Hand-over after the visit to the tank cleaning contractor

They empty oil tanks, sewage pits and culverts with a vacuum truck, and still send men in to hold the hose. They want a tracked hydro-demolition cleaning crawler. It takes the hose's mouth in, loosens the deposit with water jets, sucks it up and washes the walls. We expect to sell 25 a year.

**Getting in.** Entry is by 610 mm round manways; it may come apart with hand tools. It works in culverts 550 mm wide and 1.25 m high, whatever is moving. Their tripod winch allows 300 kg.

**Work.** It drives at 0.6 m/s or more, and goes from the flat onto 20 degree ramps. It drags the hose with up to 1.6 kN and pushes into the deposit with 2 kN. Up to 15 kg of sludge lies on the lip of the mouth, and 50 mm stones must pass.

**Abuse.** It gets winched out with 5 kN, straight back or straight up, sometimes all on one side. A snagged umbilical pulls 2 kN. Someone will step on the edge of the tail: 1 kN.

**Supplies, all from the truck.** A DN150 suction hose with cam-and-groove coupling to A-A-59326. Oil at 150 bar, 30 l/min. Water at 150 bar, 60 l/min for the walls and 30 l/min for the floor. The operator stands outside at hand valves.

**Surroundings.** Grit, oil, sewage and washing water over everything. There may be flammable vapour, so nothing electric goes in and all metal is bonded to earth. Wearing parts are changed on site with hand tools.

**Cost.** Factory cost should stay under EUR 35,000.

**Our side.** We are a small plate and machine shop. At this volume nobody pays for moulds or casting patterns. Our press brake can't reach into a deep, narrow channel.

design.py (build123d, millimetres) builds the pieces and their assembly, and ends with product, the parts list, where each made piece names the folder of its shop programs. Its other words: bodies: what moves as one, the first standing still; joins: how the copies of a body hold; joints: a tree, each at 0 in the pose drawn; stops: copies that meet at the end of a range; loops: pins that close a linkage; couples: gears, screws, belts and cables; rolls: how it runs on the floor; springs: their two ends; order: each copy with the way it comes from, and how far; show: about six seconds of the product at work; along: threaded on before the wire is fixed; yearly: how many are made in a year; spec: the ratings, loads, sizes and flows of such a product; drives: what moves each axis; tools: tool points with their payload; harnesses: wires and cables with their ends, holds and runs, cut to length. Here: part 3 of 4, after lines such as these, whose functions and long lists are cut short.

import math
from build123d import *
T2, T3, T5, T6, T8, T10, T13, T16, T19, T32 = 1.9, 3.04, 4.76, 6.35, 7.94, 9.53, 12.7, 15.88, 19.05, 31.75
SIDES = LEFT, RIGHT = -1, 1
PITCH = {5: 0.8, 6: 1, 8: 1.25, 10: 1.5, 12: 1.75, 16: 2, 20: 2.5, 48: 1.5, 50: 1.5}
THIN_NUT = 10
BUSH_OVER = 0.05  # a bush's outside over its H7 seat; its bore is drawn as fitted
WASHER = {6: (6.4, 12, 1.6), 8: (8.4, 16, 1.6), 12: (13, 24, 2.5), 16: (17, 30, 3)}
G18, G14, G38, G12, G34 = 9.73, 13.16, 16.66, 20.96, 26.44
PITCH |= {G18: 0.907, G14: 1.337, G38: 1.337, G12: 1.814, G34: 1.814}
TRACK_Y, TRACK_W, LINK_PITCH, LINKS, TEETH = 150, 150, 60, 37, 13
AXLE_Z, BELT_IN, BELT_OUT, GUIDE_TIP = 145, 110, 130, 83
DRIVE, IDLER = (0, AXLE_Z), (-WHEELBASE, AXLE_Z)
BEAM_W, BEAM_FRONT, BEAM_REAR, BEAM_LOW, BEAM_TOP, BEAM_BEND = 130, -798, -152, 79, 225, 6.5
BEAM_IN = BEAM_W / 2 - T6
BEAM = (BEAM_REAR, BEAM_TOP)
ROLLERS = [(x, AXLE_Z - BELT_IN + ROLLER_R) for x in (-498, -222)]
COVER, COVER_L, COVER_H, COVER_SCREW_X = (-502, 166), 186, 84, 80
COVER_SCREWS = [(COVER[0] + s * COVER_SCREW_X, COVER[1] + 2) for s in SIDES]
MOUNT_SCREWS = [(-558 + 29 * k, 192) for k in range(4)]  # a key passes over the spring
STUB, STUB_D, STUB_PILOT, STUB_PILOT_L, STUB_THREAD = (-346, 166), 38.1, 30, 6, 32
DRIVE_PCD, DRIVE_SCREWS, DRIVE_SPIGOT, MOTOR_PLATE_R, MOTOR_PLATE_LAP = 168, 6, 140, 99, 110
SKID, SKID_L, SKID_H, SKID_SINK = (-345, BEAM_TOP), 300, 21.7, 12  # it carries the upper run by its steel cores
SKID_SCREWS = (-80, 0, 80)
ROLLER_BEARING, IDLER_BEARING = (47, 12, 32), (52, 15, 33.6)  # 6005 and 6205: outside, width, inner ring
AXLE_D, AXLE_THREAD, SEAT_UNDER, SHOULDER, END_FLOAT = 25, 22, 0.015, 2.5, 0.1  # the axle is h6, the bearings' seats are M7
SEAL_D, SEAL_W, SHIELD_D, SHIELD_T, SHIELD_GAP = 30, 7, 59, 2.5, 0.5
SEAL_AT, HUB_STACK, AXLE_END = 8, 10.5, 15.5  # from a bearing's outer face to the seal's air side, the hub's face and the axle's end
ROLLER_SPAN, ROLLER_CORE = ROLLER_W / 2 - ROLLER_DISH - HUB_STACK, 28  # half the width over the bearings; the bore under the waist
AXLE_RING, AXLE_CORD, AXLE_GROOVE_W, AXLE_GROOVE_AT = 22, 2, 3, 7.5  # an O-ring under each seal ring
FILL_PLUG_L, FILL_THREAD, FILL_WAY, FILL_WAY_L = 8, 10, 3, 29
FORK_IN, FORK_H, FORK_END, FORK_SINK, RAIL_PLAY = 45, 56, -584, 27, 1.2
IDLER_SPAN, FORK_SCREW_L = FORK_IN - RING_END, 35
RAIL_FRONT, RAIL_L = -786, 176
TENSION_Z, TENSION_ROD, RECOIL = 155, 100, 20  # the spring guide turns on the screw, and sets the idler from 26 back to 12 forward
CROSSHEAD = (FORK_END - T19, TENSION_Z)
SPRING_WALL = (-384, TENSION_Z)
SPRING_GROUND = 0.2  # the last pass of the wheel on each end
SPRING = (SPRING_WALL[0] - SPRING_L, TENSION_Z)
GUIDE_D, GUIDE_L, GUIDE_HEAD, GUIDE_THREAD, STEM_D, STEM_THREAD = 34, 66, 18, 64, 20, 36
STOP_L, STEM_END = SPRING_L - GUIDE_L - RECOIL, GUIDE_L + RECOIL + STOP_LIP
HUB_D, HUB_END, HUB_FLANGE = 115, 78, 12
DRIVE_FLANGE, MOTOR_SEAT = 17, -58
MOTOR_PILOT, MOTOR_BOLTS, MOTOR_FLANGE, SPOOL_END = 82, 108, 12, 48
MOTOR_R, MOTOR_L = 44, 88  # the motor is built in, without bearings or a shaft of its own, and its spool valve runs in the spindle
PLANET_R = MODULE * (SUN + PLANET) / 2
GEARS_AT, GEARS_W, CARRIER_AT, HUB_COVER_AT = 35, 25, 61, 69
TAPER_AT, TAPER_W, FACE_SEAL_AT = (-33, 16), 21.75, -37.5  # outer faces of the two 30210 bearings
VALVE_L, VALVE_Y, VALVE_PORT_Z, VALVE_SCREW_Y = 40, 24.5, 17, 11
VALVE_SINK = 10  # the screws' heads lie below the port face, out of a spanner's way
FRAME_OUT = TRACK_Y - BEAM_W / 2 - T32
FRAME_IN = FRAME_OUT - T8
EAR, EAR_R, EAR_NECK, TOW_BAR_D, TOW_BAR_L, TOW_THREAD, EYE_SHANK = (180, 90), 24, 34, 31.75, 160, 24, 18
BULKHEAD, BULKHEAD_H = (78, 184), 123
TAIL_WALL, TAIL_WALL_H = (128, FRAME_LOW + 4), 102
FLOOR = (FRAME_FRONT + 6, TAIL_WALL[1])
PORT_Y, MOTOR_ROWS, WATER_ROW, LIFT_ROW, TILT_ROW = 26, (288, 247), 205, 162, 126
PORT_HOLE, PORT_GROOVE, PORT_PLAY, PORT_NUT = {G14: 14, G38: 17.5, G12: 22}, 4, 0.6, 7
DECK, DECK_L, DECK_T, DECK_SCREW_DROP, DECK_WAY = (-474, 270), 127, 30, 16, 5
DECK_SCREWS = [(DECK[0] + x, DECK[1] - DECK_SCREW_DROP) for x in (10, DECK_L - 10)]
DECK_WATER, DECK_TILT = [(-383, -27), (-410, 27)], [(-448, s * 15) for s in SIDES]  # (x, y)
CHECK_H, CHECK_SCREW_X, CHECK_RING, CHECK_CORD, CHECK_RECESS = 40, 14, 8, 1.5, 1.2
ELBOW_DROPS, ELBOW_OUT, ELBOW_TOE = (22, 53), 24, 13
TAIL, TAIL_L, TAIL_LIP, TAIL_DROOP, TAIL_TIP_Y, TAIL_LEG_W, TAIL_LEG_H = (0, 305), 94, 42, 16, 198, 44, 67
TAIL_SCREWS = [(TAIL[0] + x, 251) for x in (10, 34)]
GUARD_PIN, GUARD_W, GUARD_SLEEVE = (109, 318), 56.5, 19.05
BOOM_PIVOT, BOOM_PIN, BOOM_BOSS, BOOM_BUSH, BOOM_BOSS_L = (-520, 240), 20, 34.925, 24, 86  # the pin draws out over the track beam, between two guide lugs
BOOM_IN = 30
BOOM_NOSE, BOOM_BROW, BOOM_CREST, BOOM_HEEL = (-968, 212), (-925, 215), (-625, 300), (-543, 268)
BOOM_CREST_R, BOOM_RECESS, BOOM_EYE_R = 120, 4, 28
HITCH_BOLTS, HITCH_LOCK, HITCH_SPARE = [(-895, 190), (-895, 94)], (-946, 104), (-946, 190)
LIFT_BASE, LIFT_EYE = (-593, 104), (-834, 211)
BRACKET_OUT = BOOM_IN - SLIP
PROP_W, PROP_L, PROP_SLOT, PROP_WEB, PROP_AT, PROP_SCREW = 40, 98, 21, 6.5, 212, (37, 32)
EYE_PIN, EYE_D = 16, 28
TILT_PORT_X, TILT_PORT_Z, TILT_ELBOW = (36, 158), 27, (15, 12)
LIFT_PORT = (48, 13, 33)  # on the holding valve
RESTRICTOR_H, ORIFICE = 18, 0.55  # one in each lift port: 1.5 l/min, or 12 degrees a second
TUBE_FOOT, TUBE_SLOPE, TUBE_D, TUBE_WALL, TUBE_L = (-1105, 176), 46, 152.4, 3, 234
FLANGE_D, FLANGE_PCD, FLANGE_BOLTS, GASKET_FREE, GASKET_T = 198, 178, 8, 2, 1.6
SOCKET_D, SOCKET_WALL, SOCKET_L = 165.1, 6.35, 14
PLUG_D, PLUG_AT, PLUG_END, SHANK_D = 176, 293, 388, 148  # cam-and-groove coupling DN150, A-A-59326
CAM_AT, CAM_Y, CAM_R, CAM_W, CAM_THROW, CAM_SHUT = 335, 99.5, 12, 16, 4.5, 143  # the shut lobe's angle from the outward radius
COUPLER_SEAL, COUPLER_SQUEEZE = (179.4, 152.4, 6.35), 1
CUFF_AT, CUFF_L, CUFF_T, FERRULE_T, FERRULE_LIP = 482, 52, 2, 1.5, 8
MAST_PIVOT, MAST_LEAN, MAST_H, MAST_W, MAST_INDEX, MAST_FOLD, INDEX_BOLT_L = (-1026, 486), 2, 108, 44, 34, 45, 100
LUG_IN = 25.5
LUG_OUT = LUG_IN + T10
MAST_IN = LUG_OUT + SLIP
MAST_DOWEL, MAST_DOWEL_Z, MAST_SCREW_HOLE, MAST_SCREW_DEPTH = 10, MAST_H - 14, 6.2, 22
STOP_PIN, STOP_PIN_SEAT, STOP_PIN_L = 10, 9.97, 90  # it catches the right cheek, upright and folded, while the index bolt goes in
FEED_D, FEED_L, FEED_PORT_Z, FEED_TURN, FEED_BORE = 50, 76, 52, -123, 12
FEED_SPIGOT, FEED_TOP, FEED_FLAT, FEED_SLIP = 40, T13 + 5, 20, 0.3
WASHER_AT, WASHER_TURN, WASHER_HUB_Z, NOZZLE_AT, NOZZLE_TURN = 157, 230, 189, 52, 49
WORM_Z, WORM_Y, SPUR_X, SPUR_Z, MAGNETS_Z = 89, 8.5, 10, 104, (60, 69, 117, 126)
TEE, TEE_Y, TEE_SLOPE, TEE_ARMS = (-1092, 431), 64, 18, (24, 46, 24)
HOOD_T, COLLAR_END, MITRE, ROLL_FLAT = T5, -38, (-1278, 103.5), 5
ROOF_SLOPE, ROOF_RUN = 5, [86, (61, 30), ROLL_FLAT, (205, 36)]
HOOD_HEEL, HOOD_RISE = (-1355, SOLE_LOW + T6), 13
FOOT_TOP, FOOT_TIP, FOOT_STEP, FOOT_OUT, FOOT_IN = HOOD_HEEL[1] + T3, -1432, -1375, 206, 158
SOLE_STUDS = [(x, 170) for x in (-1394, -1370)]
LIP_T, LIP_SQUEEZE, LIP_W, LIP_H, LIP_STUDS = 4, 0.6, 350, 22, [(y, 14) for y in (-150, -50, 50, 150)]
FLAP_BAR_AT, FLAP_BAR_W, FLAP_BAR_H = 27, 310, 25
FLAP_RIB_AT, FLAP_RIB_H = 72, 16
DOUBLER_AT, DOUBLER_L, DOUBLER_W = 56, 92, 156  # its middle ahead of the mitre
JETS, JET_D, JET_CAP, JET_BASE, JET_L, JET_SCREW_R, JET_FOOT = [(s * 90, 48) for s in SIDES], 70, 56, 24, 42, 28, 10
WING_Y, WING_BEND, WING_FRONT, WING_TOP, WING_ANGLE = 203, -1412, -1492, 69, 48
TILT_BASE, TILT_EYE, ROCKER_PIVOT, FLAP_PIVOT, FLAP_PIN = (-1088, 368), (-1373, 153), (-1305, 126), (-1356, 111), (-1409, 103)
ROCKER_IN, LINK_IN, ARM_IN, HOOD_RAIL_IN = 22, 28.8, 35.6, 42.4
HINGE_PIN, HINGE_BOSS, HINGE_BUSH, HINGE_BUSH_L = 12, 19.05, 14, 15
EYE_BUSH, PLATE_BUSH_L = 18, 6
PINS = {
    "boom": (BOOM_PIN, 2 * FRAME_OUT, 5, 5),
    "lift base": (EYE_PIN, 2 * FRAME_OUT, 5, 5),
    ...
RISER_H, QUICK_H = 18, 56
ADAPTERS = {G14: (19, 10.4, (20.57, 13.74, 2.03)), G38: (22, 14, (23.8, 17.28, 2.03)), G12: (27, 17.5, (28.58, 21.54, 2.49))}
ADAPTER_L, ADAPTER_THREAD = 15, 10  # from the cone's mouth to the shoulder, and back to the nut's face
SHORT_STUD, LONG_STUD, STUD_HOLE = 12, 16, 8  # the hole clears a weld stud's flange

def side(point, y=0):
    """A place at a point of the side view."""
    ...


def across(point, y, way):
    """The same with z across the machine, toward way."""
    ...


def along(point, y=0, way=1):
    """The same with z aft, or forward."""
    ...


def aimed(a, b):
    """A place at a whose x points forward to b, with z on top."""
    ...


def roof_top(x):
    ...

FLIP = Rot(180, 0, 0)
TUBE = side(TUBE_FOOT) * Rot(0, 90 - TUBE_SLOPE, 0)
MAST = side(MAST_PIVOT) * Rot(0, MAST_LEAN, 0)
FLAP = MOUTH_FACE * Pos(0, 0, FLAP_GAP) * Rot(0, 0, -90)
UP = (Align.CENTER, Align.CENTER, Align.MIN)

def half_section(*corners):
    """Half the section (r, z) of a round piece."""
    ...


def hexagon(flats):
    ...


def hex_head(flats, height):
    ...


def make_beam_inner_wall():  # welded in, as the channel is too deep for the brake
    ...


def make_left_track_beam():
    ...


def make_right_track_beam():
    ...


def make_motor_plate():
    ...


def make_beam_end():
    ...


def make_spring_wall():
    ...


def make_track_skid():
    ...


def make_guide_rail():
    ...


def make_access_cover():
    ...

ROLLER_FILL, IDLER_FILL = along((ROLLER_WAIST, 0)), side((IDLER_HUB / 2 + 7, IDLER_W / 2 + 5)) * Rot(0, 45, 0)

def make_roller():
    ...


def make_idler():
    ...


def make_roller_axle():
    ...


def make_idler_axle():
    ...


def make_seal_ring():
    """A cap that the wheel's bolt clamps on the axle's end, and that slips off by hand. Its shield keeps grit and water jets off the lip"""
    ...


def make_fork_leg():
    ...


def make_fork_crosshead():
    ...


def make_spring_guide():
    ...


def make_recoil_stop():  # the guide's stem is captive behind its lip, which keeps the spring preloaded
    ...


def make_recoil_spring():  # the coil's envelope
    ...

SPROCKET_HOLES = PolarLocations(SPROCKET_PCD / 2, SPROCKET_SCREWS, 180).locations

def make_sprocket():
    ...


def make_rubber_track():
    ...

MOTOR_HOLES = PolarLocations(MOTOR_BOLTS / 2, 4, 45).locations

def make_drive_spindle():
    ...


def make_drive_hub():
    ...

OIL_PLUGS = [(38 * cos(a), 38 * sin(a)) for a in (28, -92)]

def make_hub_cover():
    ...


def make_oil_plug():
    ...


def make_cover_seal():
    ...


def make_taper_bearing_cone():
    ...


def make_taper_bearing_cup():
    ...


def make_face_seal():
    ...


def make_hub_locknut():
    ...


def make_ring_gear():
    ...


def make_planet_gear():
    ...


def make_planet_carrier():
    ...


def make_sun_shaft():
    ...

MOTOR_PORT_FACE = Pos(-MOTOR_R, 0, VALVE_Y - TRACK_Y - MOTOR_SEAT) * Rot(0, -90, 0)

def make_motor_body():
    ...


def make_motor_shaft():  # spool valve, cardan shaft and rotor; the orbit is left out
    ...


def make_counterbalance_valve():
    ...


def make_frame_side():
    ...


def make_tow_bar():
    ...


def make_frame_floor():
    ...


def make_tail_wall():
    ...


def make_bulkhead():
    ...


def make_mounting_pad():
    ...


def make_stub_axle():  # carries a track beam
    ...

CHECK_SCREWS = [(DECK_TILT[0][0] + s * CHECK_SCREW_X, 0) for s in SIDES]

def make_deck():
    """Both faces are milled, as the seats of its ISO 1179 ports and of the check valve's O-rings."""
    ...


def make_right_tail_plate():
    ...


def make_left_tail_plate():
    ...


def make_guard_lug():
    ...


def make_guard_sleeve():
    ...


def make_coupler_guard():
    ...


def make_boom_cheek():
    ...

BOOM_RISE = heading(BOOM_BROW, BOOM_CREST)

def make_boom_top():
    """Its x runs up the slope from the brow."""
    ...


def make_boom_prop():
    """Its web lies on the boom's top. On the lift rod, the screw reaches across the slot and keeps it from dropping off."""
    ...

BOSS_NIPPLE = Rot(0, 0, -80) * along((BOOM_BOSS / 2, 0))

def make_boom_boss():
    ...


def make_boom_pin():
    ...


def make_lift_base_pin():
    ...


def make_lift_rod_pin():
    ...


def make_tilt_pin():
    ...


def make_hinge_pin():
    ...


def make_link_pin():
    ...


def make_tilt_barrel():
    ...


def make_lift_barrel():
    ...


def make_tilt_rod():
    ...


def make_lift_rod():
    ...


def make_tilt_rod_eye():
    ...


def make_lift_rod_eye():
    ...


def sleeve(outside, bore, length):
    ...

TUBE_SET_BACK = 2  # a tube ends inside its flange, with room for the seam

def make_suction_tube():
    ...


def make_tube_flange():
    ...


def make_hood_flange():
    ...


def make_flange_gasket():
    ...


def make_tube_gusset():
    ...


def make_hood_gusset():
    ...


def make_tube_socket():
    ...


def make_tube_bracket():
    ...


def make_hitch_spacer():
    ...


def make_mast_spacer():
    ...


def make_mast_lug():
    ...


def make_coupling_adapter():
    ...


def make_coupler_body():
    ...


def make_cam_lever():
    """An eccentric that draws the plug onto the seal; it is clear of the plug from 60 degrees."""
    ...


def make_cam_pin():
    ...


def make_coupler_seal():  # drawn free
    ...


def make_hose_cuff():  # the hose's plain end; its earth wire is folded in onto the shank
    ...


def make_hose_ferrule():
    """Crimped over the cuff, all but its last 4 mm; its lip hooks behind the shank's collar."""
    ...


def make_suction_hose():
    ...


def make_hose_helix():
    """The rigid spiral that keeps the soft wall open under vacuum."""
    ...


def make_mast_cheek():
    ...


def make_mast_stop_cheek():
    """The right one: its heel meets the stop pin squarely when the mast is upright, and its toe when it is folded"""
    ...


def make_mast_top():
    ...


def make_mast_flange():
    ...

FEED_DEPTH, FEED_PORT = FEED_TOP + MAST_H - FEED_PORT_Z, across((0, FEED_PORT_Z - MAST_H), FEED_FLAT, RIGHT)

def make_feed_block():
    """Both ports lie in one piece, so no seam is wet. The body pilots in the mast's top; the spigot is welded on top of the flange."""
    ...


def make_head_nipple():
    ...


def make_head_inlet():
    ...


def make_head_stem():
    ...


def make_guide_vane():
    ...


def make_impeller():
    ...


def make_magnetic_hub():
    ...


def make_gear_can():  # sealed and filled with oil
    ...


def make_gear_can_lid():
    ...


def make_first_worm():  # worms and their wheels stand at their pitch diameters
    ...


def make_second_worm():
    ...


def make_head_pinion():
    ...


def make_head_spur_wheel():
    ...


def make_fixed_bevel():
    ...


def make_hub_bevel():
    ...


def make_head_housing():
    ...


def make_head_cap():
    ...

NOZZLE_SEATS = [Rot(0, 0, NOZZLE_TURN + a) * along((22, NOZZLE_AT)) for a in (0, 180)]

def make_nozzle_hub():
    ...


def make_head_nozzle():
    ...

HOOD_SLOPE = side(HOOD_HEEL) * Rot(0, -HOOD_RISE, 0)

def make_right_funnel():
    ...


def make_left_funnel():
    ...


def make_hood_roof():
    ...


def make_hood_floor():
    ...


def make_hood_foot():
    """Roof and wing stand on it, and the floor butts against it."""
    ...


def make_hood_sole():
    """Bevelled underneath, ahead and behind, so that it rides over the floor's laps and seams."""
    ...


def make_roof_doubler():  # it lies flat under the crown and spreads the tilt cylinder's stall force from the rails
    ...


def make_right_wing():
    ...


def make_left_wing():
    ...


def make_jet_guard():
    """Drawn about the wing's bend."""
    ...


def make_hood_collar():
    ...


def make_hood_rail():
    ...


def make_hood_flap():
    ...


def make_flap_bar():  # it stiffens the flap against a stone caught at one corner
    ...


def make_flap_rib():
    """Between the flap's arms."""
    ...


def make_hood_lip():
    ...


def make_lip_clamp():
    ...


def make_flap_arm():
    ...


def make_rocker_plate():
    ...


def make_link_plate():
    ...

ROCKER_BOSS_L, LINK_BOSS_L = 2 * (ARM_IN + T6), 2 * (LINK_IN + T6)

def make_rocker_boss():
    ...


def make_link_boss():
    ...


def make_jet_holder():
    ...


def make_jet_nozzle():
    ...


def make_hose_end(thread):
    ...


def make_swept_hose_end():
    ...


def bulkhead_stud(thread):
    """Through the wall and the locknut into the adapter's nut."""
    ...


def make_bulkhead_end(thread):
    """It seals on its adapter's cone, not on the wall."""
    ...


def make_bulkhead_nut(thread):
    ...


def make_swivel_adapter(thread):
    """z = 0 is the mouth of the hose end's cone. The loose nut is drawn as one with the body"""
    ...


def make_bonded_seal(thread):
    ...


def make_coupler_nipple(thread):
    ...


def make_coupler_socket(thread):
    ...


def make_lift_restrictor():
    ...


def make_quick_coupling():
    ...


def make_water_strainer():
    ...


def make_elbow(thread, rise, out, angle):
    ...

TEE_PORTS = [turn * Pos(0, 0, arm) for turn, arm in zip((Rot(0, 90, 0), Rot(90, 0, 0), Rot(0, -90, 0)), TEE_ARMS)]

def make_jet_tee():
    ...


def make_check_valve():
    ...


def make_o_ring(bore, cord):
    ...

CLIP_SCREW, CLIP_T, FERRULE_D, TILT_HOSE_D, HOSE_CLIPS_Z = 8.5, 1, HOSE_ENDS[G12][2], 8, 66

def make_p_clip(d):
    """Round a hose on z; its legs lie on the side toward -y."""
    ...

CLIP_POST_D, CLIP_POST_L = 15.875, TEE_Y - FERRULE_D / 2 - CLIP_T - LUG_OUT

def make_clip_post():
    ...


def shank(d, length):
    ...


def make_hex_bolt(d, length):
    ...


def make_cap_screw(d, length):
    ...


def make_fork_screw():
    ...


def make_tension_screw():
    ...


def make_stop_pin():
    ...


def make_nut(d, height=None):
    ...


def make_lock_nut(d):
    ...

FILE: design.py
def make_plain_washer(d):
    bore, outside, thickness = WASHER[d]
    return sleeve(outside, bore, thickness)


def make_bearing_inner_ring(bearing):  # balls and cage are left out
    _, width, ring = bearing
    return sleeve(ring, AXLE_D, width)


def make_bearing_outer_ring(bearing):
    d, width, ring = bearing
    return sleeve(d, ring + 0.4, width)


def make_wheel_seal(bearing):
    """Its air side is z = 0. It is drawn free: the rubber case is 0.3 over the bore, the lips 0.6 under their ring."""
    r, out = SEAL_D / 2 - 0.3, bearing[0] / 2 + 0.15
    with BuildPart() as seal:
        revolve(half_section((r + 1.5, 0), (out - 0.5, 0), (out, 0.7), (out, SEAL_W - 0.7), (out - 0.5, SEAL_W), (out - 2, SEAL_W), (out - 2, 2), (r + 2.2, 2), (r + 2.4, 6.6), (r + 1.6, 6.6), (r, 5),
                             (r + 1.4, 2), (r, 0.6)), Axis.Z)
    return seal.part


def make_boom_bush():
    r = (BOOM_BUSH + BUSH_OVER) / 2
    with BuildPart() as bush:
        revolve(half_section((BOOM_PIN / 2, -18), (r - 0.6, -18), (r, -17.4), (r, 0), (14, 0), (14, 2), (BOOM_PIN / 2, 2)), Axis.Z)
    return bush.part


def make_hinge_bush(length):
    return sleeve(HINGE_BUSH + BUSH_OVER, HINGE_PIN, length)


def make_rocker_bush():
    return sleeve(EYE_BUSH + BUSH_OVER, EYE_PIN, PLATE_BUSH_L)


def make_fill_plug():
    with BuildPart() as plug:
        revolve(shank(G18, FILL_PLUG_L), Axis.Z)
        extrude(hexagon(5), -4, mode=Mode.SUBTRACT)
    return plug.part


def make_grease_nipple():
    with BuildPart() as nipple:
        revolve(shank(6, 5.5), Axis.Z)
        add(hex_head(7, 3))
        revolve(half_section((0, 3), (3, 3), (2.45, 4.4), (2.45, 5.8), (3.25, 6.8), (3.25, 7.9), (1.6, 10.5), (0, 10.5)), Axis.Z)
        Hole(0.9)
    return nipple.part


LINCH_RING = 32


def make_linch_pin():
    """z = 0 is under the head; the shaft that it locks ends toward y."""
    with BuildPart() as pin:
        revolve(half_section((0, -30), (1.2, -30), (2.25, -27), (2.25, 0), (4.25, 0), (4.25, 8, 2), (0, 8)), Axis.Z)
        with Locations(along((0, 3.7))):
            Hole(1.15)
    return pin.part


def make_linch_ring():
    with BuildPart() as ring:
        with Locations(Pos(0, 0, 4) * Rot(7, 0, 0) * Pos(0, 0, 1 - LINCH_RING / 2) * Rot(90, 0, 0)):
            Torus(LINCH_RING / 2 - 1, 0.8)
    return ring.part


def make_split_pin():
    """z = 0 is the foot of the eye; the legs are bent apart behind the hinge pin."""
    with BuildPart() as pin:
        with BuildLine(Plane.XZ) as wire:
            for s in SIDES:
                leg = Line((0.03 * s, -1.2), (0.03 * s, 0.9 - HINGE_PIN))
                bend = TangentArc(leg @ 1, (1.4 * s, -1.5 - HINGE_PIN), tangent=(0, -1))
                Line(bend @ 1, bend @ 1 + (bend % 1) * 5)
                foot = TangentArc(leg @ 0, (1.1 * s, 1.5), tangent=(0, 1))
            TangentArc((1.1, 1.5), (-1.1, 1.5), tangent=foot % 1)
        with BuildSketch(Plane.XY.offset(-1.2)):
            Circle(1.4)
            split(bisect_by=Plane.YZ.offset(0.03))
        sweep(path=wire.wire())
    return pin.part


def make_recovery_eye():  # the ring turns into the pull on its captive screw; both are drawn as one
    with BuildPart() as bolt:
        revolve(shank(12, EYE_SHANK), Axis.Z)
        revolve(half_section((0, 0), (15, 0), (15, 8), (11, 13), (0, 13)), Axis.Z)
        with Locations(Pos(0, 0, 28) * Rot(90, 0, 0)):
            Torus(20.5, 5.5)
        extrude(Plane.XY.offset(15) * hexagon(8), -9, mode=Mode.SUBTRACT)
    return bolt.part


def make_weld_stud(length):
    with BuildPart() as stud:
        revolve(half_section((0, 0), (3.75, 0), (3.75, 1), (3, 1), (3, length - 0.6), (2.4, length), (0, length)), Axis.Z)
    return stud.part


def make_cross_dowel():
    """Its plain end stops on the mast's top; the slot turns it into line with the screw."""
    with BuildPart() as dowel:
        with Locations(across((0, 0), -4.5, RIGHT)):
            Cylinder(4.95, 12, align=UP)
        with Locations((0, 7.5, 0)):
            Box(1.2, 3, MAST_DOWEL, mode=Mode.SUBTRACT)
        Hole(6 / 2)
    return dowel.part


# ---------------------------------------------------------------- where the copies stand

HUBS = [across(DRIVE, s * TRACK_Y, s) for s in SIDES]
SPROCKETS = [HUBS[0], HUBS[1] * Rot(0, 0, 180)]
MOTORS = [hub * Pos(0, 0, MOTOR_SEAT) for hub in HUBS]
VALVES = [motor * MOTOR_PORT_FACE for motor in MOTORS]
TAPERS = [place for hub in HUBS for place in (hub * Pos(0, 0, TAPER_AT[0]), hub * Pos(0, 0, TAPER_AT[1]) * FLIP)]
# Wheels: the four rollers, then the two idlers; each has two hub ends
WHEELS = [(p, s * TRACK_Y, ROLLER_SPAN) for s in SIDES for p in ROLLERS] + [(IDLER, s * TRACK_Y, IDLER_SPAN) for s in SIDES]
HUB_ENDS = [across(p, y + way * span, way) for p, y, span in WHEELS for way in SIDES]
ROLLER_ENDS, IDLER_ENDS = HUB_ENDS[:8], HUB_ENDS[8:]
FILL_PLUGS = [across(p, y, 1) * (IDLER_FILL if p == IDLER else ROLLER_FILL) * Pos(0, 0, -0.5) for p, y, _ in WHEELS]
ROLLER_SEATS = [across(p, y + way * BEAM_W / 2, way) for p, y, _ in WHEELS[:4] for way in SIDES]
BEAM_OUT = TRACK_Y + BEAM_W / 2
LIFT_AIM, TILT_AIM = aimed(LIFT_BASE, LIFT_EYE), aimed(TILT_BASE, TILT_EYE)
LIFT_PORTS = [LIFT_AIM * along((LIFT_PORT[0], LIFT_PORT[2]), -s * LIFT_PORT[1], -1) for s in SIDES]
LIFT_L, TILT_L = math.dist(LIFT_BASE, LIFT_EYE), math.dist(TILT_BASE, TILT_EYE)
PROP_SEAT = side(BOOM_BROW) * Rot(0, -BOOM_RISE, 0) * Pos(PROP_AT, 0, -BOOM_RECESS)
FLANGE_SEATS = [TUBE * place for place in PolarLocations(FLANGE_PCD / 2, FLANGE_BOLTS, 180 / FLANGE_BOLTS)]
SOLE_SEATS = [Pos(x, s * y, HOOD_HEEL[1]) for s in SIDES for x, y in SOLE_STUDS]
JET_SEATS = [FLAP * Pos(*p, T5) for p in JETS]
JET_SCREWS = [seat * Pos(s * JET_SCREW_R, 0, 0) for seat in JET_SEATS for s in SIDES]
FEED = MAST * Pos(0, 0, MAST_H) * Rot(0, 0, FEED_TURN)
HEAD = MAST * Pos(0, 0, WASHER_AT) * Rot(0, 0, WASHER_TURN)
NOZZLE_HUB = HEAD * along((0, WASHER_HUB_Z))
SECOND_WORM = HEAD * along((0, WORM_Z), WORM_Y)
JET_TEE = side(TEE, TEE_Y) * Rot(0, -TEE_SLOPE, 0)
P_CLIP = JET_TEE * TEE_PORTS[0] * Pos(0, 0, 42)
CLIP_SEAT = P_CLIP * across((FERRULE_D / 2 + CLIP_SCREW, 0), LUG_OUT - TEE_Y, 1)
CLIP_STUD = MAST * Pos(0, MAST_IN + T10, HOSE_CLIPS_Z)
HOSE_CLIPS = [CLIP_STUD * Rot(0, turn, 0) * Pos(-TILT_HOSE_D / 2 - CLIP_SCREW, 1 + TILT_HOSE_D / 2 + layers * CLIP_T, 0) for turn, layers in ((70, 1), (-110, 3))]
WATER_ELBOWS = [Pos(x, y, DECK[1] - DECK_T) * Rot(0, 0, -s * ELBOW_TOE) * FLIP for s, (x, y) in zip(SIDES, DECK_WATER)]
TILT_ELBOW_SEAT = TILT_AIM * Pos(TILT_PORT_X[0], 0, TILT_PORT_Z)
# Earth studs: for the umbilical, on the floor, inside the boom, on the tube's bracket, on the hood's collar and roof, and on the flap
EARTH_STUDS = [along((TAIL_WALL[0] + T16, (LIFT_ROW + TILT_ROW) / 2)), side((-535, FLOOR[1] + T10), 30), across((-680, 245), BOOM_IN, LEFT), across((-995, 135), BRACKET_OUT, RIGHT),
               TUBE * Rot(0, 0, 45) * along((TUBE_D / 2, -26)), side((-1325, roof_top(-1325)), 62) * Rot(0, -ROOF_SLOPE, 0), FLAP * Pos(-52, 80, T5)]
EARTH_RING = 1 + WASHER[6][2]  # a lead's ring lies on a washer, which lifts the lead clear of the plate


def port(wall, z, s):
    """The seat of a bulkhead hose end, in its groove."""
    return along((wall[0] + PORT_GROOVE, z), s * PORT_Y, -1)


def valve_port(way, s):
    return along((-MOTOR_R - VALVE_L, AXLE_Z + way * VALVE_PORT_Z), s * VALVE_Y, -1)


# The tail's ports by thread; nipples and sockets take turns, so that the two lines of a pair can't be crossed
PORTS = {G12: {f"{use} tail": port(BULKHEAD, WATER_ROW, s) for use, s in zip(("washer", "jets"), SIDES)},
         G38: {f"motor tail {k}": port(BULKHEAD, MOTOR_ROWS[k % 2], SIDES[k // 2]) for k in (0, 1, 3, 2)},
         G14: {f"{use} tail {k}": port(TAIL_WALL, z, SIDES[k]) for use, z, pair in (("tilt", TILT_ROW, (0, 1)), ("lift", LIFT_ROW, (1, 0))) for k in pair}}
PORT_NUTS = {thread: [seat * Pos(0, 0, PORT_GROOVE - T16) * FLIP for seat in seats.values()] for thread, seats in PORTS.items()}
CONES = {thread: [seat * FLIP * Pos(0, 0, bulkhead_stud(thread)) for seat in seats.values()] for thread, seats in PORTS.items()}
SHOULDERS = {thread: [cone * Pos(0, 0, ADAPTER_L) for cone in cones] for thread, cones in CONES.items()}
COUPLERS = {thread: [seat * Pos(0, 0, ADAPTERS[thread][2][2]) for seat in seats] for thread, seats in SHOULDERS.items()}

# Hose ends by piece and name
ENDS = {
    "Water bulkhead end": PORTS[G12], "Motor bulkhead end": PORTS[G38], "Cylinder bulkhead end": PORTS[G14],
    "Water hose end": {**{f"{use} elbow": seat * along((ELBOW_OUT, drop)) for use, seat, drop in zip(("washer", "jets"), WATER_ELBOWS, ELBOW_DROPS)},
                       **{f"{use} deck": Pos(*p, DECK[1] + RISER_H) for use, p in zip(("washer", "jets"), DECK_WATER)},
                       "washer feed": FEED * FEED_PORT, "jets tee": JET_TEE * TEE_PORTS[0]},
    "Motor hose end": {f"motor {2 * k}": valve_port(-1, s) for k, s in enumerate(SIDES)},
    "Swept hose end": {f"motor {2 * k + 1}": valve_port(1, s) for k, s in enumerate(SIDES)},
    "Jet hose end": {**{f"tee {k}": JET_TEE * seat for k, seat in enumerate(TEE_PORTS[1:])}, **{f"jet {k}": seat * Pos(0, 0, JET_L) for k, seat in enumerate(JET_SEATS[::-1])}},
    "Cylinder hose end": {**{f"check {k}": Pos(*p, DECK[1] - DECK_T - CHECK_H) * FLIP for k, p in enumerate(DECK_TILT)},
                          **{f"tilt deck {k}": Pos(*p, DECK[1] + QUICK_H) for k, p in enumerate(DECK_TILT)},
                          **{f"lift {k}": seat * Pos(0, 0, RESTRICTOR_H) for k, seat in enumerate(LIFT_PORTS)},
                          "tilt 0": TILT_AIM * Pos(TILT_PORT_X[1], 0, TILT_PORT_Z), "tilt 1": TILT_ELBOW_SEAT * Pos(0, 0, TILT_ELBOW[0]) * Rot(0, 45, 0) * Pos(0, 0, TILT_ELBOW[1])},
}


def pin_seat(name, point):
    """Pins go in from the right."""
    return across(point, PINS[name][1] / 2, LEFT)


def pin_lock(name, point, turn):
    d, grip, _, gap = PINS[name]
    return side(point, -grip / 2 - gap) * Rot(0, turn, 0) * Pos(0, 0, d / 2) * Rot(0, 0, 180)


LOCK_TURN = -60  # the linch pins and split pins lean forward
LOCKED = Rot(0, 0, -LOCK_TURN)
LINCH_PINS = [pin_lock(*pin, LOCK_TURN) for pin in (("boom", BOOM_PIVOT), ("lift base", LIFT_BASE), ("lift rod", LIFT_EYE), ("tilt", TILT_BASE), ("tilt", TILT_EYE))]
CAMS = [TUBE * Rot(0, 0, a) * Pos(0, CAM_Y, CAM_AT) for a in (180, 0)]


def spread(piece, places):
    return [place * piece for place in places]


if __name__ == "__main__":
    assembly = Compound(children=[
        *spread(make_frame_side(), [side(DRIVE, s * (FRAME_IN + T8 / 2)) for s in SIDES]),  # Frame side
        side(FLOOR) * make_frame_floor(),  # Frame floor-1
        side(TAIL_WALL) * make_tail_wall(),  # Tail wall-1
        *spread(make_mounting_pad(), [side(COVER, s * (FRAME_OUT + T32 / 2)) for s in SIDES]),  # Mounting pad
        *spread(make_stub_axle(), [across(STUB, s * FRAME_OUT, s) for s in SIDES]),  # Stub axle
        *spread(make_weld_stud(SHORT_STUD), EARTH_STUDS),  # Earth stud
        *spread(make_plain_washer(6), [stud * Pos(0, 0, 1) for stud in EARTH_STUDS]),  # Earth washer
        *spread(make_lock_nut(6), [stud * Pos(0, 0, EARTH_RING + 1) * Rot(0, 0, 30) for stud in EARTH_STUDS]),  # Earth nut
        across(EAR, 0, 1) * make_tow_bar(),  # Tow bar-1
        *spread(make_recovery_eye(), [across(EAR, s * TOW_BAR_L / 2, s) for s in SIDES]),  # Recovery eye
        side(BULKHEAD) * make_bulkhead(),  # Bulkhead-1
        side(DECK) * make_deck(),  # Deck-1
        *spread(make_cap_screw(8, 20), [across(p, s * FRAME_OUT, s) for s in SIDES for p in DECK_SCREWS]),  # Block screw
        side(TAIL, -FRAME_IN) * make_left_tail_plate(),  # Left tail plate-1
        side(TAIL, FRAME_IN) * make_right_tail_plate(),  # Right tail plate-1
        *spread(make_cap_screw(6, 14), [across(p, s * FRAME_OUT, s) for s in SIDES for p in TAIL_SCREWS]),  # Tail screw
        side(GUARD_PIN) * make_guard_lug(),  # Guard lug-1
        *spread(make_guard_sleeve(), [across(GUARD_PIN, s * T13 / 2, s) for s in SIDES]),  # Guard sleeve
        *spread(make_coupler_guard(), [side(GUARD_PIN, s * (T13 + GUARD_W) / 2) for s in SIDES]),  # Coupler guard
        across(GUARD_PIN, -T13 / 2 - GUARD_W, LEFT) * make_cap_screw(10, 140),  # Guard bolt-1
        across(GUARD_PIN, T13 / 2 + GUARD_W, RIGHT) * make_lock_nut(10),  # Guard nut-1

        side(BEAM, -TRACK_Y) * make_left_track_beam(),  # Left track beam-1
        side(BEAM, TRACK_Y) * make_right_track_beam(),  # Right track beam-1
        *spread(make_beam_inner_wall(), [side(BEAM, s * (TRACK_Y - BEAM_IN - T6 / 2)) for s in SIDES]),  # Beam inner wall
        *spread(make_motor_plate(), [side(DRIVE, s * (TRACK_Y - BEAM_W / 2 - T13 / 2)) for s in SIDES]),  # Motor plate
        *spread(make_beam_end(), [side(BEAM, s * TRACK_Y) for s in SIDES]),  # Beam end

        *spread(make_spring_wall(), [side(SPRING_WALL, s * TRACK_Y) for s in SIDES]),  # Spring wall
        *spread(make_recoil_stop(), [along(SPRING_WALL, s * TRACK_Y) for s in SIDES]),  # Recoil stop
        *spread(make_track_skid(), [side(SKID, s * TRACK_Y) for s in SIDES]),  # Track skid
        *spread(make_cap_screw(6, 16), [side(SKID, s * TRACK_Y) * Pos(x, 0, SKID_H - SKID_SINK) for s in SIDES for x in SKID_SCREWS]),  # Skid screw
        *spread(make_guide_rail(), [side((RAIL_FRONT, AXLE_Z + k * (FORK_H + RAIL_PLAY + T13) / 2), s * (TRACK_Y + i * (BEAM_IN - T13 / 2))) for s in SIDES for i in SIDES for k in SIDES]),  # Guide rail
        *spread(make_cap_screw(12, 30), [across(p, s * (TRACK_Y - BEAM_IN), s) for s in SIDES for p in MOUNT_SCREWS]),  # Mount screw
        *spread(make_plain_washer(16), [across(STUB, s * BEAM_OUT, s) for s in SIDES]),  # Stub washer
        *spread(make_hex_bolt(16, 35), [across(STUB, s * (BEAM_OUT + WASHER[16][2]), s) for s in SIDES]),  # Stub bolt
        *spread(make_access_cover(), [side(COVER, s * (BEAM_OUT + T2 / 2)) for s in SIDES]),  # Access cover
        *spread(make_plain_washer(6), [across(p, s * (BEAM_OUT + T2), s) for s in SIDES for p in COVER_SCREWS]),  # Cover washer
        *spread(make_hex_bolt(6, 10), [across(p, s * (BEAM_OUT + T2 + WASHER[6][2]), s) for s in SIDES for p in COVER_SCREWS]),  # Cover screw

        *spread(make_roller(), [across(p, y, 1) for p, y, _ in WHEELS[:4]]),  # Roller
        *spread(make_idler(), [across(p, y, 1) for p, y, _ in WHEELS[4:]]),  # Idler
        *spread(make_roller_axle(), [across(p, y, 1) for p, y, _ in WHEELS[:4]]),  # Roller axle
        *spread(make_idler_axle(), [across(p, y, 1) for p, y, _ in WHEELS[4:]]),  # Idler axle
        *spread(make_bearing_inner_ring(ROLLER_BEARING), [end * FLIP for end in ROLLER_ENDS]),  # Roller bearing inner ring
        *spread(make_bearing_outer_ring(ROLLER_BEARING), [end * FLIP for end in ROLLER_ENDS]),  # Roller bearing outer ring
        *spread(make_wheel_seal(ROLLER_BEARING), [end * Pos(0, 0, SEAL_AT) * FLIP for end in ROLLER_ENDS]),  # Roller seal
        *spread(make_bearing_inner_ring(IDLER_BEARING), [end * FLIP for end in IDLER_ENDS]),  # Bearing inner ring
        *spread(make_bearing_outer_ring(IDLER_BEARING), [end * FLIP for end in IDLER_ENDS]),  # Bearing outer ring
        *spread(make_wheel_seal(IDLER_BEARING), [end * Pos(0, 0, SEAL_AT) * FLIP for end in IDLER_ENDS]),  # Wheel seal
        *spread(make_o_ring(AXLE_RING, AXLE_CORD), [end * Pos(0, 0, AXLE_GROOVE_AT) for end in HUB_ENDS]),  # Axle O-ring
        *spread(make_seal_ring(), HUB_ENDS),  # Seal ring
        *spread(make_fill_plug(), FILL_PLUGS),  # Fill plug
        *spread(make_plain_washer(12), ROLLER_SEATS),  # Roller washer
        *spread(make_hex_bolt(12, 30), [seat * Pos(0, 0, WASHER[12][2]) for seat in ROLLER_SEATS]),  # Roller bolt
        *spread(make_fork_leg(), [across(IDLER, s * TRACK_Y + i * FORK_IN, i) for s in SIDES for i in SIDES]),  # Fork leg
        *spread(make_fork_screw(), [across(IDLER, s * TRACK_Y + i * (FORK_IN + T13), i) for s in SIDES for i in SIDES]),  # Fork screw
        *spread(make_fork_crosshead(), [side(CROSSHEAD, s * TRACK_Y) for s in SIDES]),  # Fork crosshead
        *spread(make_tension_screw(), [along(CROSSHEAD, s * TRACK_Y, -1) * Pos(0, 0, THIN_NUT) for s in SIDES]),  # Tension screw
        *spread(make_nut(20, THIN_NUT), [along(CROSSHEAD, s * TRACK_Y, -1) for s in SIDES]),  # Tension locknut
        *spread(make_nut(20, THIN_NUT), [along((SPRING[0] - GUIDE_HEAD, TENSION_Z), s * TRACK_Y, -1) for s in SIDES]),  # Guide locknut
        *spread(make_plain_washer(12), [along((SPRING[0] + STEM_END, TENSION_Z), s * TRACK_Y) for s in SIDES]),  # Preload washer
        *spread(make_cap_screw(12, 35), [along((SPRING[0] + STEM_END + WASHER[12][2], TENSION_Z), s * TRACK_Y) for s in SIDES]),  # Preload screw
        *spread(make_spring_guide(), [along(SPRING, s * TRACK_Y) for s in SIDES]),  # Spring guide
        *spread(make_recoil_spring(), [along(SPRING, s * TRACK_Y) * Pos(0, 0, -SPRING_GROUND) for s in SIDES]),  # Recoil spring
        *spread(make_rubber_track(), [side(DRIVE, s * TRACK_Y) for s in SIDES]),  # Rubber track

        *spread(make_sprocket(), SPROCKETS),  # Sprocket
        *spread(make_cap_screw(10, 30), [hub * Pos(0, 0, T19 / 2) * p for hub in SPROCKETS for p in SPROCKET_HOLES]),  # Sprocket screw
        *spread(make_drive_spindle(), HUBS),  # Drive spindle
        *spread(make_cap_screw(10, 30), [hub * Pos(0, 0, DRIVE_FLANGE - BEAM_W / 2) * p for hub in HUBS for p in PolarLocations(DRIVE_PCD / 2, DRIVE_SCREWS)]),  # Drive screw
        *spread(make_drive_hub(), SPROCKETS),  # Drive hub
        *spread(make_taper_bearing_cone(), TAPERS),  # Taper bearing cone
        *spread(make_taper_bearing_cup(), TAPERS),  # Taper bearing cup
        *spread(make_face_seal(), [hub * Pos(0, 0, FACE_SEAL_AT) * FLIP for hub in HUBS]),  # Spindle face seal
        *spread(make_face_seal(), [hub * Pos(0, 0, FACE_SEAL_AT) for hub in HUBS]),  # Hub face seal
        *spread(make_hub_locknut(), [hub * Pos(0, 0, TAPER_AT[1]) for hub in HUBS]),  # Hub locknut
        *spread(make_ring_gear(), HUBS),  # Ring gear
        *spread(make_planet_gear(), [hub * Pos(0, 0, GEARS_AT) * p for hub in HUBS for p in PolarLocations(PLANET_R, 3)]),  # Planet gear
        *spread(make_planet_carrier(), HUBS),  # Planet carrier
        *spread(make_sun_shaft(), HUBS),  # Sun shaft
        *spread(make_hub_cover(), HUBS),  # Hub cover
        *spread(make_cover_seal(), HUBS),  # Cover seal
        *spread(make_oil_plug(), [hub * Pos(*p, HUB_END) for hub in HUBS for p in OIL_PLUGS]),  # Oil plug
        *spread(make_motor_body(), MOTORS),  # Motor body
        *spread(make_motor_shaft(), MOTORS),  # Motor shaft
        *spread(make_cap_screw(10, 25), [motor * p * Pos(0, 0, -MOTOR_FLANGE) * FLIP for motor in MOTORS for p in MOTOR_HOLES]),  # Motor screw
        *spread(make_counterbalance_valve(), VALVES),  # Counterbalance valve
        *spread(make_cap_screw(8, 40), [valve * Pos(s * VALVE_SCREW_Y, 0, VALVE_L - VALVE_SINK) for valve in VALVES for s in SIDES]),  # Valve screw

        *spread(make_boom_cheek(), [side(BOOM_PIVOT, s * (BOOM_IN + T10 / 2)) for s in SIDES]),  # Boom cheek
        side(BOOM_BROW) * Rot(0, -BOOM_RISE, 0) * make_boom_top(),  # Boom top-1
        PROP_SEAT * make_boom_prop(),  # Boom prop-1
        PROP_SEAT * make_weld_stud(LONG_STUD),  # Prop stud-1
        PROP_SEAT * Pos(0, 0, PROP_WEB) * make_plain_washer(6),  # Prop washer-1
        PROP_SEAT * Pos(0, 0, PROP_WEB + WASHER[6][2]) * make_lock_nut(6),  # Prop nut-1
        PROP_SEAT * across(PROP_SCREW, PROP_W / 2, RIGHT) * make_hex_bolt(6, 20),  # Prop screw-1
        across(BOOM_PIVOT, 0, 1) * make_boom_boss(),  # Boom boss-1
        *spread(make_boom_bush(), [across(BOOM_PIVOT, s * BOOM_BOSS_L / 2, s) for s in SIDES]),  # Boom bush
        across(BOOM_PIVOT, 0, 1) * BOSS_NIPPLE * make_grease_nipple(),  # Grease nipple-1
        pin_seat("boom", BOOM_PIVOT) * LOCKED * make_boom_pin(),  # Boom pin-1
        LIFT_AIM * make_lift_barrel(),  # Lift barrel-1
        LIFT_AIM * Pos(LIFT_L, 0, 0) * make_lift_rod(),  # Lift rod-1
        LIFT_AIM * Pos(LIFT_L, 0, 0) * make_lift_rod_eye(),  # Lift rod eye-1
        *spread(make_lift_restrictor(), LIFT_PORTS),  # Lift restrictor
        pin_seat("lift base", LIFT_BASE) * LOCKED * make_lift_base_pin(),  # Lift base pin-1
        pin_seat("lift rod", LIFT_EYE) * LOCKED * make_lift_rod_pin(),  # Lift rod pin-1
        *spread(make_linch_pin(), LINCH_PINS),  # Linch pin
        *spread(make_linch_ring(), LINCH_PINS),  # Linch ring

        TUBE * Pos(0, 0, TUBE_SET_BACK) * make_suction_tube(),  # Suction tube-1
        TUBE * make_tube_flange(),  # Tube flange-1
        *spread(make_tube_gusset(), [TUBE * Rot(0, 0, a) * Pos(TUBE_D / 2, 0, T5) for a in (90, 180, 270)]),  # Tube gusset
        TUBE * Pos(0, 0, TUBE_L - SOCKET_L / 2) * make_tube_socket(),  # Tube socket-1
        *spread(make_tube_bracket(), [side(HITCH_LOCK, s * (BRACKET_OUT - T10 / 2)) for s in SIDES]),  # Tube bracket
        *spread(make_hitch_spacer(), [across(p, T10 - BRACKET_OUT, 1) for p in HITCH_BOLTS]),  # Hitch spacer
        *spread(make_hex_bolt(16, 100), [across(p, -BOOM_IN - T10, LEFT) * Rot(0, 0, 30) for p in HITCH_BOLTS]),  # Hitch bolt
        *spread(make_lock_nut(16), [across(p, BOOM_IN + T10, RIGHT) for p in HITCH_BOLTS]),  # Hitch nut
        across(HITCH_LOCK, BOOM_IN + T10, RIGHT) * make_hex_bolt(12, 100),  # Hitch lock bolt-1
        across(HITCH_LOCK, -BOOM_IN - T10, LEFT) * make_lock_nut(12),  # Hitch lock nut-1
        *spread(make_mast_lug(), [side(MAST_PIVOT, s * (LUG_IN + T10 / 2)) for s in SIDES]),  # Mast lug
        across(MAST_PIVOT, -LUG_IN, 1) * make_mast_spacer(),  # Mast spacer-1
        MAST * across((0, -MAST_INDEX), -STOP_PIN_L / 2, 1) * make_stop_pin(),  # Mast stop pin-1
        TUBE * make_coupling_adapter(),  # Coupling adapter-1
        TUBE * make_coupler_body(),  # Coupler body-1
        TUBE * Pos(0, 0, PLUG_END - COUPLER_SQUEEZE) * make_coupler_seal(),  # Coupler seal-1
        *spread(make_cam_lever(), CAMS),  # Cam lever
        *spread(make_cam_pin(), CAMS),  # Cam pin
        TUBE * Pos(0, 0, CUFF_AT + FERRULE_LIP) * make_hose_cuff(),  # Hose cuff-1
        TUBE * Pos(0, 0, CUFF_AT) * make_hose_ferrule(),  # Hose ferrule-1
        TUBE * Pos(0, 0, CUFF_AT + CUFF_L) * make_suction_hose(),  # Suction hose-1
        TUBE * Pos(0, 0, CUFF_AT + CUFF_L) * make_hose_helix(),  # Hose helix-1

        MAST * Pos(0, -MAST_IN - T10 / 2, 0) * make_mast_cheek(),  # Mast cheek-1
        MAST * Pos(0, MAST_IN + T10 / 2, 0) * make_mast_stop_cheek(),  # Mast stop cheek-1
        MAST * Pos(0, 0, MAST_H) * make_mast_top(),  # Mast top-1
        MAST * Pos(0, 0, MAST_H) * make_mast_flange(),  # Mast flange-1
        FEED * make_feed_block(),  # Feed block-1
        *spread(make_cross_dowel(), [MAST * Rot(0, 0, a) * Pos(0, MAST_IN + T10 / 2, MAST_DOWEL_Z) for a in (180, 0)]),  # Cross dowel
        *spread(make_cap_screw(6, 30), [MAST * Pos(0, s * (MAST_IN + T10 / 2), MAST_H + T13) for s in SIDES]),  # Mast screw
        across(MAST_PIVOT, MAST_IN + T10, RIGHT) * make_hex_bolt(16, 110),  # Mast bolt-1
        across(MAST_PIVOT, -MAST_IN - T10, LEFT) * make_lock_nut(16),  # Mast nut-1
        MAST * across((MAST_INDEX, 0), MAST_IN + T10, RIGHT) * make_hex_bolt(8, INDEX_BOLT_L),  # Index bolt-1
        MAST * across((MAST_INDEX, 0), -MAST_IN - T10, LEFT) * make_lock_nut(8),  # Index nut-1
        MAST * Pos(0, 0, MAST_H + FEED_TOP) * make_head_nipple(),  # Head nipple-1
        HEAD * make_head_inlet(),  # Head inlet-1
        HEAD * make_head_stem(),  # Head stem-1
        HEAD * make_guide_vane(),  # Guide vane-1
        HEAD * make_impeller(),  # Impeller-1
        *spread(make_magnetic_hub(), [HEAD * Pos(0, 0, z) for z in MAGNETS_Z]),  # Magnetic hub
        HEAD * make_gear_can(),  # Gear can-1
        HEAD * make_gear_can_lid(),  # Gear can lid-1
        HEAD * make_first_worm(),  # First worm-1
        SECOND_WORM * make_second_worm(),  # Second worm-1
        HEAD * Pos(SPUR_X, 0, 0) * make_head_pinion(),  # Head pinion-1
        HEAD * make_head_spur_wheel(),  # Head spur wheel-1
        HEAD * Pos(0, 0, WASHER_HUB_Z) * FLIP * make_fixed_bevel(),  # Fixed bevel-1
        HEAD * make_head_housing(),  # Head housing-1
        HEAD * make_head_cap(),  # Head cap-1
        NOZZLE_HUB * make_hub_bevel(),  # Hub bevel-1
        NOZZLE_HUB * make_nozzle_hub(),  # Nozzle hub-1
        *spread(make_head_nozzle(), [NOZZLE_HUB * seat for seat in NOZZLE_SEATS]),  # Head nozzle

        TUBE * Pos(0, 0, -(GASKET_T + GASKET_FREE) / 2) * make_flange_gasket(),  # Flange gasket-1
        TUBE * Pos(0, 0, -GASKET_T - T5) * make_hood_flange(),  # Hood flange-1
        *spread(make_hex_bolt(8, 25), [seat * Pos(0, 0, T5) * Rot(0, 0, 30) for seat in FLANGE_SEATS]),  # Flange bolt
        *spread(make_lock_nut(8), [seat * Pos(0, 0, -GASKET_T - T5) * Rot(0, 0, 30) * FLIP for seat in FLANGE_SEATS]),  # Flange nut
        TUBE * Pos(0, 0, COLLAR_END) * make_hood_collar(),  # Hood collar-1
        *spread(make_hood_gusset(), [TUBE * Pos(0, 0, -GASKET_T - T5) * p * FLIP for p in PolarLocations(TUBE_D / 2, 4)]),  # Hood gusset
        side(MITRE) * make_left_funnel(),  # Left funnel-1
        side(MITRE) * make_right_funnel(),  # Right funnel-1
        side(MITRE) * make_hood_roof(),  # Hood roof-1
        side(MITRE) * Rot(0, -ROOF_SLOPE, 0) * Pos(-DOUBLER_AT, 0, -HOOD_T / 2) * make_roof_doubler(),  # Roof doubler-1
        side(MITRE) * make_left_wing(),  # Left wing-1
        side(MITRE) * make_right_wing(),  # Right wing-1
        HOOD_SLOPE * make_hood_floor(),  # Hood floor-1
        *spread(make_hood_foot(), [side(HOOD_HEEL, s * FOOT_IN) * Pos(0, 0, T3 / 2) * turn for s, turn in zip(SIDES, (FLIP, Rot()))]),  # Hood foot
        side(HOOD_HEEL) * make_hood_sole(),  # Hood sole-1
        *spread(make_weld_stud(LONG_STUD), SOLE_SEATS),  # Sole stud
        *spread(make_plain_washer(6), [seat * Pos(0, 0, T3) for seat in SOLE_SEATS]),  # Sole washer
        *spread(make_lock_nut(6), [seat * Pos(0, 0, T3 + WASHER[6][2]) for seat in SOLE_SEATS]),  # Sole nut
        *spread(make_jet_guard(), [Pos(WING_BEND, s * WING_Y, WING_TOP + T8 / 2) * turn for s, turn in zip(SIDES, (FLIP, Rot()))]),  # Jet guard
        *spread(make_hood_rail(), [side(FLAP_PIVOT, s * (HOOD_RAIL_IN + T6 / 2)) for s in SIDES]),  # Hood rail
        FLAP * make_hood_flap(),  # Hood flap-1
        FLAP * Pos(0, FLAP_BAR_AT, 0) * make_flap_bar(),  # Flap bar-1
        FLAP * Pos(0, FLAP_RIB_AT, T5) * make_flap_rib(),  # Flap rib-1
        *spread(make_weld_stud(LONG_STUD), [FLAP * Pos(*p) * FLIP for p in LIP_STUDS]),  # Lip stud
        *spread(make_flap_arm(), [side(FLAP_PIVOT, s * (ARM_IN + T6 / 2)) for s in SIDES]),  # Flap arm
        *spread(make_hinge_bush(PLATE_BUSH_L), [across(FLAP_PIVOT, s * (ARM_IN + 0.2), s) for s in SIDES]),  # Flap bush
        FLAP * make_hood_lip(),  # Hood lip-1
        FLAP * Pos(0, 0, LIP_SQUEEZE - LIP_T) * make_lip_clamp(),  # Lip clamp-1
        *spread(make_lock_nut(6), [FLAP * Pos(*p, LIP_SQUEEZE - LIP_T - T3) * FLIP for p in LIP_STUDS]),  # Lip nut
        *spread(make_jet_holder(), JET_SEATS),  # Jet holder
        *spread(make_jet_nozzle(), [seat * FLIP for seat in JET_SEATS]),  # Jet nozzle
        *spread(make_cap_screw(6, 25), [seat * Pos(0, 0, JET_FOOT) for seat in JET_SCREWS]),  # Jet screw
        *spread(make_lock_nut(6), [seat * Pos(0, 0, -T5) * FLIP for seat in JET_SCREWS]),  # Jet nut
        *spread(make_rocker_plate(), [aimed(ROCKER_PIVOT, TILT_EYE) * Pos(0, -s * (ROCKER_IN + T6 / 2), 0) for s in SIDES]),  # Rocker plate
        across(ROCKER_PIVOT, 0, 1) * make_rocker_boss(),  # Rocker boss-1
        *spread(make_rocker_bush(), [across(TILT_EYE, s * (ROCKER_IN + 0.2), s) for s in SIDES]),  # Rocker bush
        *spread(make_link_plate(), [aimed(FLAP_PIN, TILT_EYE) * Pos(0, -s * (LINK_IN + T6 / 2), 0) for s in SIDES]),  # Link plate
        across(FLAP_PIN, 0, 1) * make_link_boss(),  # Link boss-1
        *spread(make_hinge_bush(HINGE_BUSH_L), [across(p, s * (length / 2 - 0.5), -s) for p, length in ((ROCKER_PIVOT, ROCKER_BOSS_L), (FLAP_PIN, LINK_BOSS_L)) for s in SIDES]),  # Linkage bush
        *spread(make_hinge_pin(), [pin_seat("hinge", p) * LOCKED for p in (FLAP_PIVOT, ROCKER_PIVOT)]),  # Hinge pin
        pin_seat("link", FLAP_PIN) * LOCKED * make_link_pin(),  # Link pin-1
        *spread(make_split_pin(), [pin_lock(*pin, LOCK_TURN) for pin in (("hinge", FLAP_PIVOT), ("hinge", ROCKER_PIVOT), ("link", FLAP_PIN))]),  # Split pin
        TILT_AIM * make_tilt_barrel(),  # Tilt barrel-1
        TILT_AIM * Pos(TILT_L, 0, 0) * make_tilt_rod(),  # Tilt rod-1
        TILT_AIM * Pos(TILT_L, 0, 0) * make_tilt_rod_eye(),  # Tilt rod eye-1
        *spread(make_tilt_pin(), [pin_seat("tilt", p) * LOCKED for p in (TILT_BASE, TILT_EYE)]),  # Tilt pin

        *spread(make_bulkhead_end(G12), PORTS[G12].values()),  # Water bulkhead end
        *spread(make_bulkhead_nut(G12), PORT_NUTS[G12]),  # Water bulkhead nut
        *spread(make_swivel_adapter(G12), CONES[G12]),  # Water adapter
        *spread(make_bonded_seal(G12), SHOULDERS[G12]),  # Water bonded seal
        *spread(make_coupler_nipple(G12), COUPLERS[G12][::2]),  # Water nipple
        *spread(make_coupler_socket(G12), COUPLERS[G12][1::2]),  # Water socket
        *spread(make_bulkhead_end(G38), PORTS[G38].values()),  # Motor bulkhead end
        *spread(make_bulkhead_nut(G38), PORT_NUTS[G38]),  # Motor bulkhead nut
        *spread(make_swivel_adapter(G38), CONES[G38]),  # Motor adapter
        *spread(make_bonded_seal(G38), SHOULDERS[G38]),  # Motor bonded seal
        *spread(make_coupler_nipple(G38), COUPLERS[G38][::2]),  # Motor nipple
        *spread(make_coupler_socket(G38), COUPLERS[G38][1::2]),  # Motor socket
        *spread(make_bulkhead_end(G14), PORTS[G14].values()),  # Cylinder bulkhead end
        *spread(make_bulkhead_nut(G14), PORT_NUTS[G14]),  # Cylinder bulkhead nut
        *spread(make_swivel_adapter(G14), CONES[G14]),  # Cylinder adapter
        *spread(make_bonded_seal(G14), SHOULDERS[G14]),  # Cylinder bonded seal
        *spread(make_coupler_nipple(G14), COUPLERS[G14][::2]),  # Cylinder nipple
        *spread(make_coupler_socket(G14), COUPLERS[G14][1::2]),  # Cylinder socket
        WATER_ELBOWS[0] * make_elbow(G12, ELBOW_DROPS[0], ELBOW_OUT, 90),  # Short elbow-1
        WATER_ELBOWS[1] * make_elbow(G12, ELBOW_DROPS[1], ELBOW_OUT, 90),  # Long elbow-1
        TILT_ELBOW_SEAT * make_elbow(G18, *TILT_ELBOW, 45),  # Tilt elbow-1
        *spread(make_water_strainer(), [Pos(*p, DECK[1]) for p in DECK_WATER]),  # Water strainer
        *spread(make_quick_coupling(), [Pos(*p, DECK[1]) for p in DECK_TILT]),  # Quick coupling
        side((DECK_TILT[0][0], DECK[1] - DECK_T)) * make_check_valve(),  # Check valve-1
        *spread(make_o_ring(CHECK_RING, CHECK_CORD), [Pos(*p, DECK[1] - DECK_T - CHECK_RECESS / 2) for p in DECK_TILT]),  # Check valve ring
        *spread(make_cap_screw(6, 40), [Pos(*p, DECK[1]) for p in CHECK_SCREWS]),  # Check valve screw
        JET_TEE * make_jet_tee(),  # Jet tee-1
        CLIP_SEAT * make_clip_post(),  # Clip post-1
        P_CLIP * make_p_clip(FERRULE_D),  # P-clip-1
        CLIP_STUD * Rot(-90, 0, 0) * make_weld_stud(LONG_STUD),  # Clip stud-1
        *spread(make_p_clip(TILT_HOSE_D), HOSE_CLIPS),  # Hose clip
        CLIP_STUD * Rot(-90, 0, 0) * Pos(0, 0, 1 + 4 * CLIP_T) * make_lock_nut(6),  # Clip nut-1
        CLIP_SEAT * Pos(0, 0, CLIP_POST_L + 2 * CLIP_T) * make_cap_screw(6, 12),  # Clip screw-1
        *spread(make_hose_end(G12), ENDS["Water hose end"].values()),  # Water hose end
        *spread(make_hose_end(G38), ENDS["Motor hose end"].values()),  # Motor hose end
        *spread(make_swept_hose_end(), ENDS["Swept hose end"].values()),  # Swept hose end
        *spread(make_hose_end(G14), ENDS["Jet hose end"].values()),  # Jet hose end
        *spread(make_hose_end(G18), ENDS["Cylinder hose end"].values()),  # Cylinder hose end
    ])


# ---------------------------------------------------------------- product

YELLOW, HOOD_GREY, FLAP_GREY, DRIVE_GREY, DARK_ZINC = "#d6d21c paint", "#9a9ea2 stainless steel", "#9a9ea2 paint", "#4c4c50 paint", "#7a7a7c zinc steel"
S235, S355, C45, STAINLESS, WEAR_PLATE = "mild steel S235", "structural steel S355", "steel C45", "stainless steel 304", "wear steel 450 HB"
AFT, FORWARD, ABOVE, BELOW = (1, 0, 0), (-1, 0, 0), (0, 0, 1), (0, 0, -1)
FROM = {LEFT: (0, -1, 0), RIGHT: (0, 1, 0)}
Y = FROM[RIGHT]
TRACK_UNITS = [("left", LEFT, 1), ("right", RIGHT, 2)]
STRAIGHT_ENDS, PORT_KINDS = {G12: "Water", G38: "Motor", G14: "Jet", G18: "Cylinder"}, {G12: "Water", G38: "Motor", G14: "Cylinder"}
PIPE_THREADS, HOSE_SIZES = {G18: "G1/8", G14: "G1/4", G38: "G3/8", G12: "G1/2", G34: "G3/4"}, {G12: "DN12", G38: "DN8", G14: "DN5", G18: "DN4"}
END_COPIES = {name: f"{piece}-{k}" for piece, ends in ENDS.items() for k, name in enumerate(ends, 1)}
END_SEATS = {name: seat for ends in ENDS.values() for name, seat in ends.items()}


def made(material, finish, *names):
    return {name: {"folder": name.lower().replace(" ", "_"), "material": material, "finish": finish} for name in names}


def bought(name, grams, material="steel", finish="zinc steel", threads=(), **more):
    return {"bought": name, "material": material, "finish": finish, "grams": grams, **({"threads": list(threads)} if threads else {}), **more}


def thread(d, length, place=Pos(), male=False):
    """A thread that runs down from a place."""
    return {"male": male, "d": d, "pitch": PITCH[d], "from": at(place), "to": at(place * Pos(0, 0, -length))}


def at(place):
    return [round(v, 3) for v in place.position]


def out(place, axis=(0, 0, 1)):
    return [round(v, 6) for v in (place * Pos(*axis)).position - place.position]


def copies(name, *numbers):
    return [f"{name}-{k}" for k in numbers]


def batch(name, size, k=1):
    """The k-th batch of so many copies."""
    return copies(name, *range(size * (k - 1) + 1, size * k + 1))


def each(k, *names):
    return [f"{name}-{k}" for name in names]


def ends(*names):
    return [END_COPIES[name] for name in names]


WHEEL_DRIVE = "planetary wheel drive gearbox 5:1, 1000 Nm, plug-in input"
MOTOR = "bearingless plug-in orbital hydraulic motor 50 cc, 150 bar, 119 Nm, sold in the wheel drive"  # with the high-pressure seal, so it needs no drain line
WASHING_HEAD = "tank washing head G3/4, 150 bar, 60 l/min, water turbine motor with worm gearbox 150:1"
LIFT_CYLINDER = "hydraulic cylinder 32/20 x 70, cross tubes for 16 mm pins, adjustable rod eye, vented holding valve, 250 bar"
TILT_CYLINDER = "hydraulic cylinder 25/14 x 80, cross tubes for 16 mm pins, adjustable rod eye, 250 bar"  # 150 bar on the piston raise a shut rod side to 219
SUCTION_HOSE = "suction hose assembly DN150: antistatic polyurethane, PVC helix, earth wire, crimped on a cam and groove coupler A-A-59326 type C"
HEAD_STEEL = "#a39d92 stainless steel"
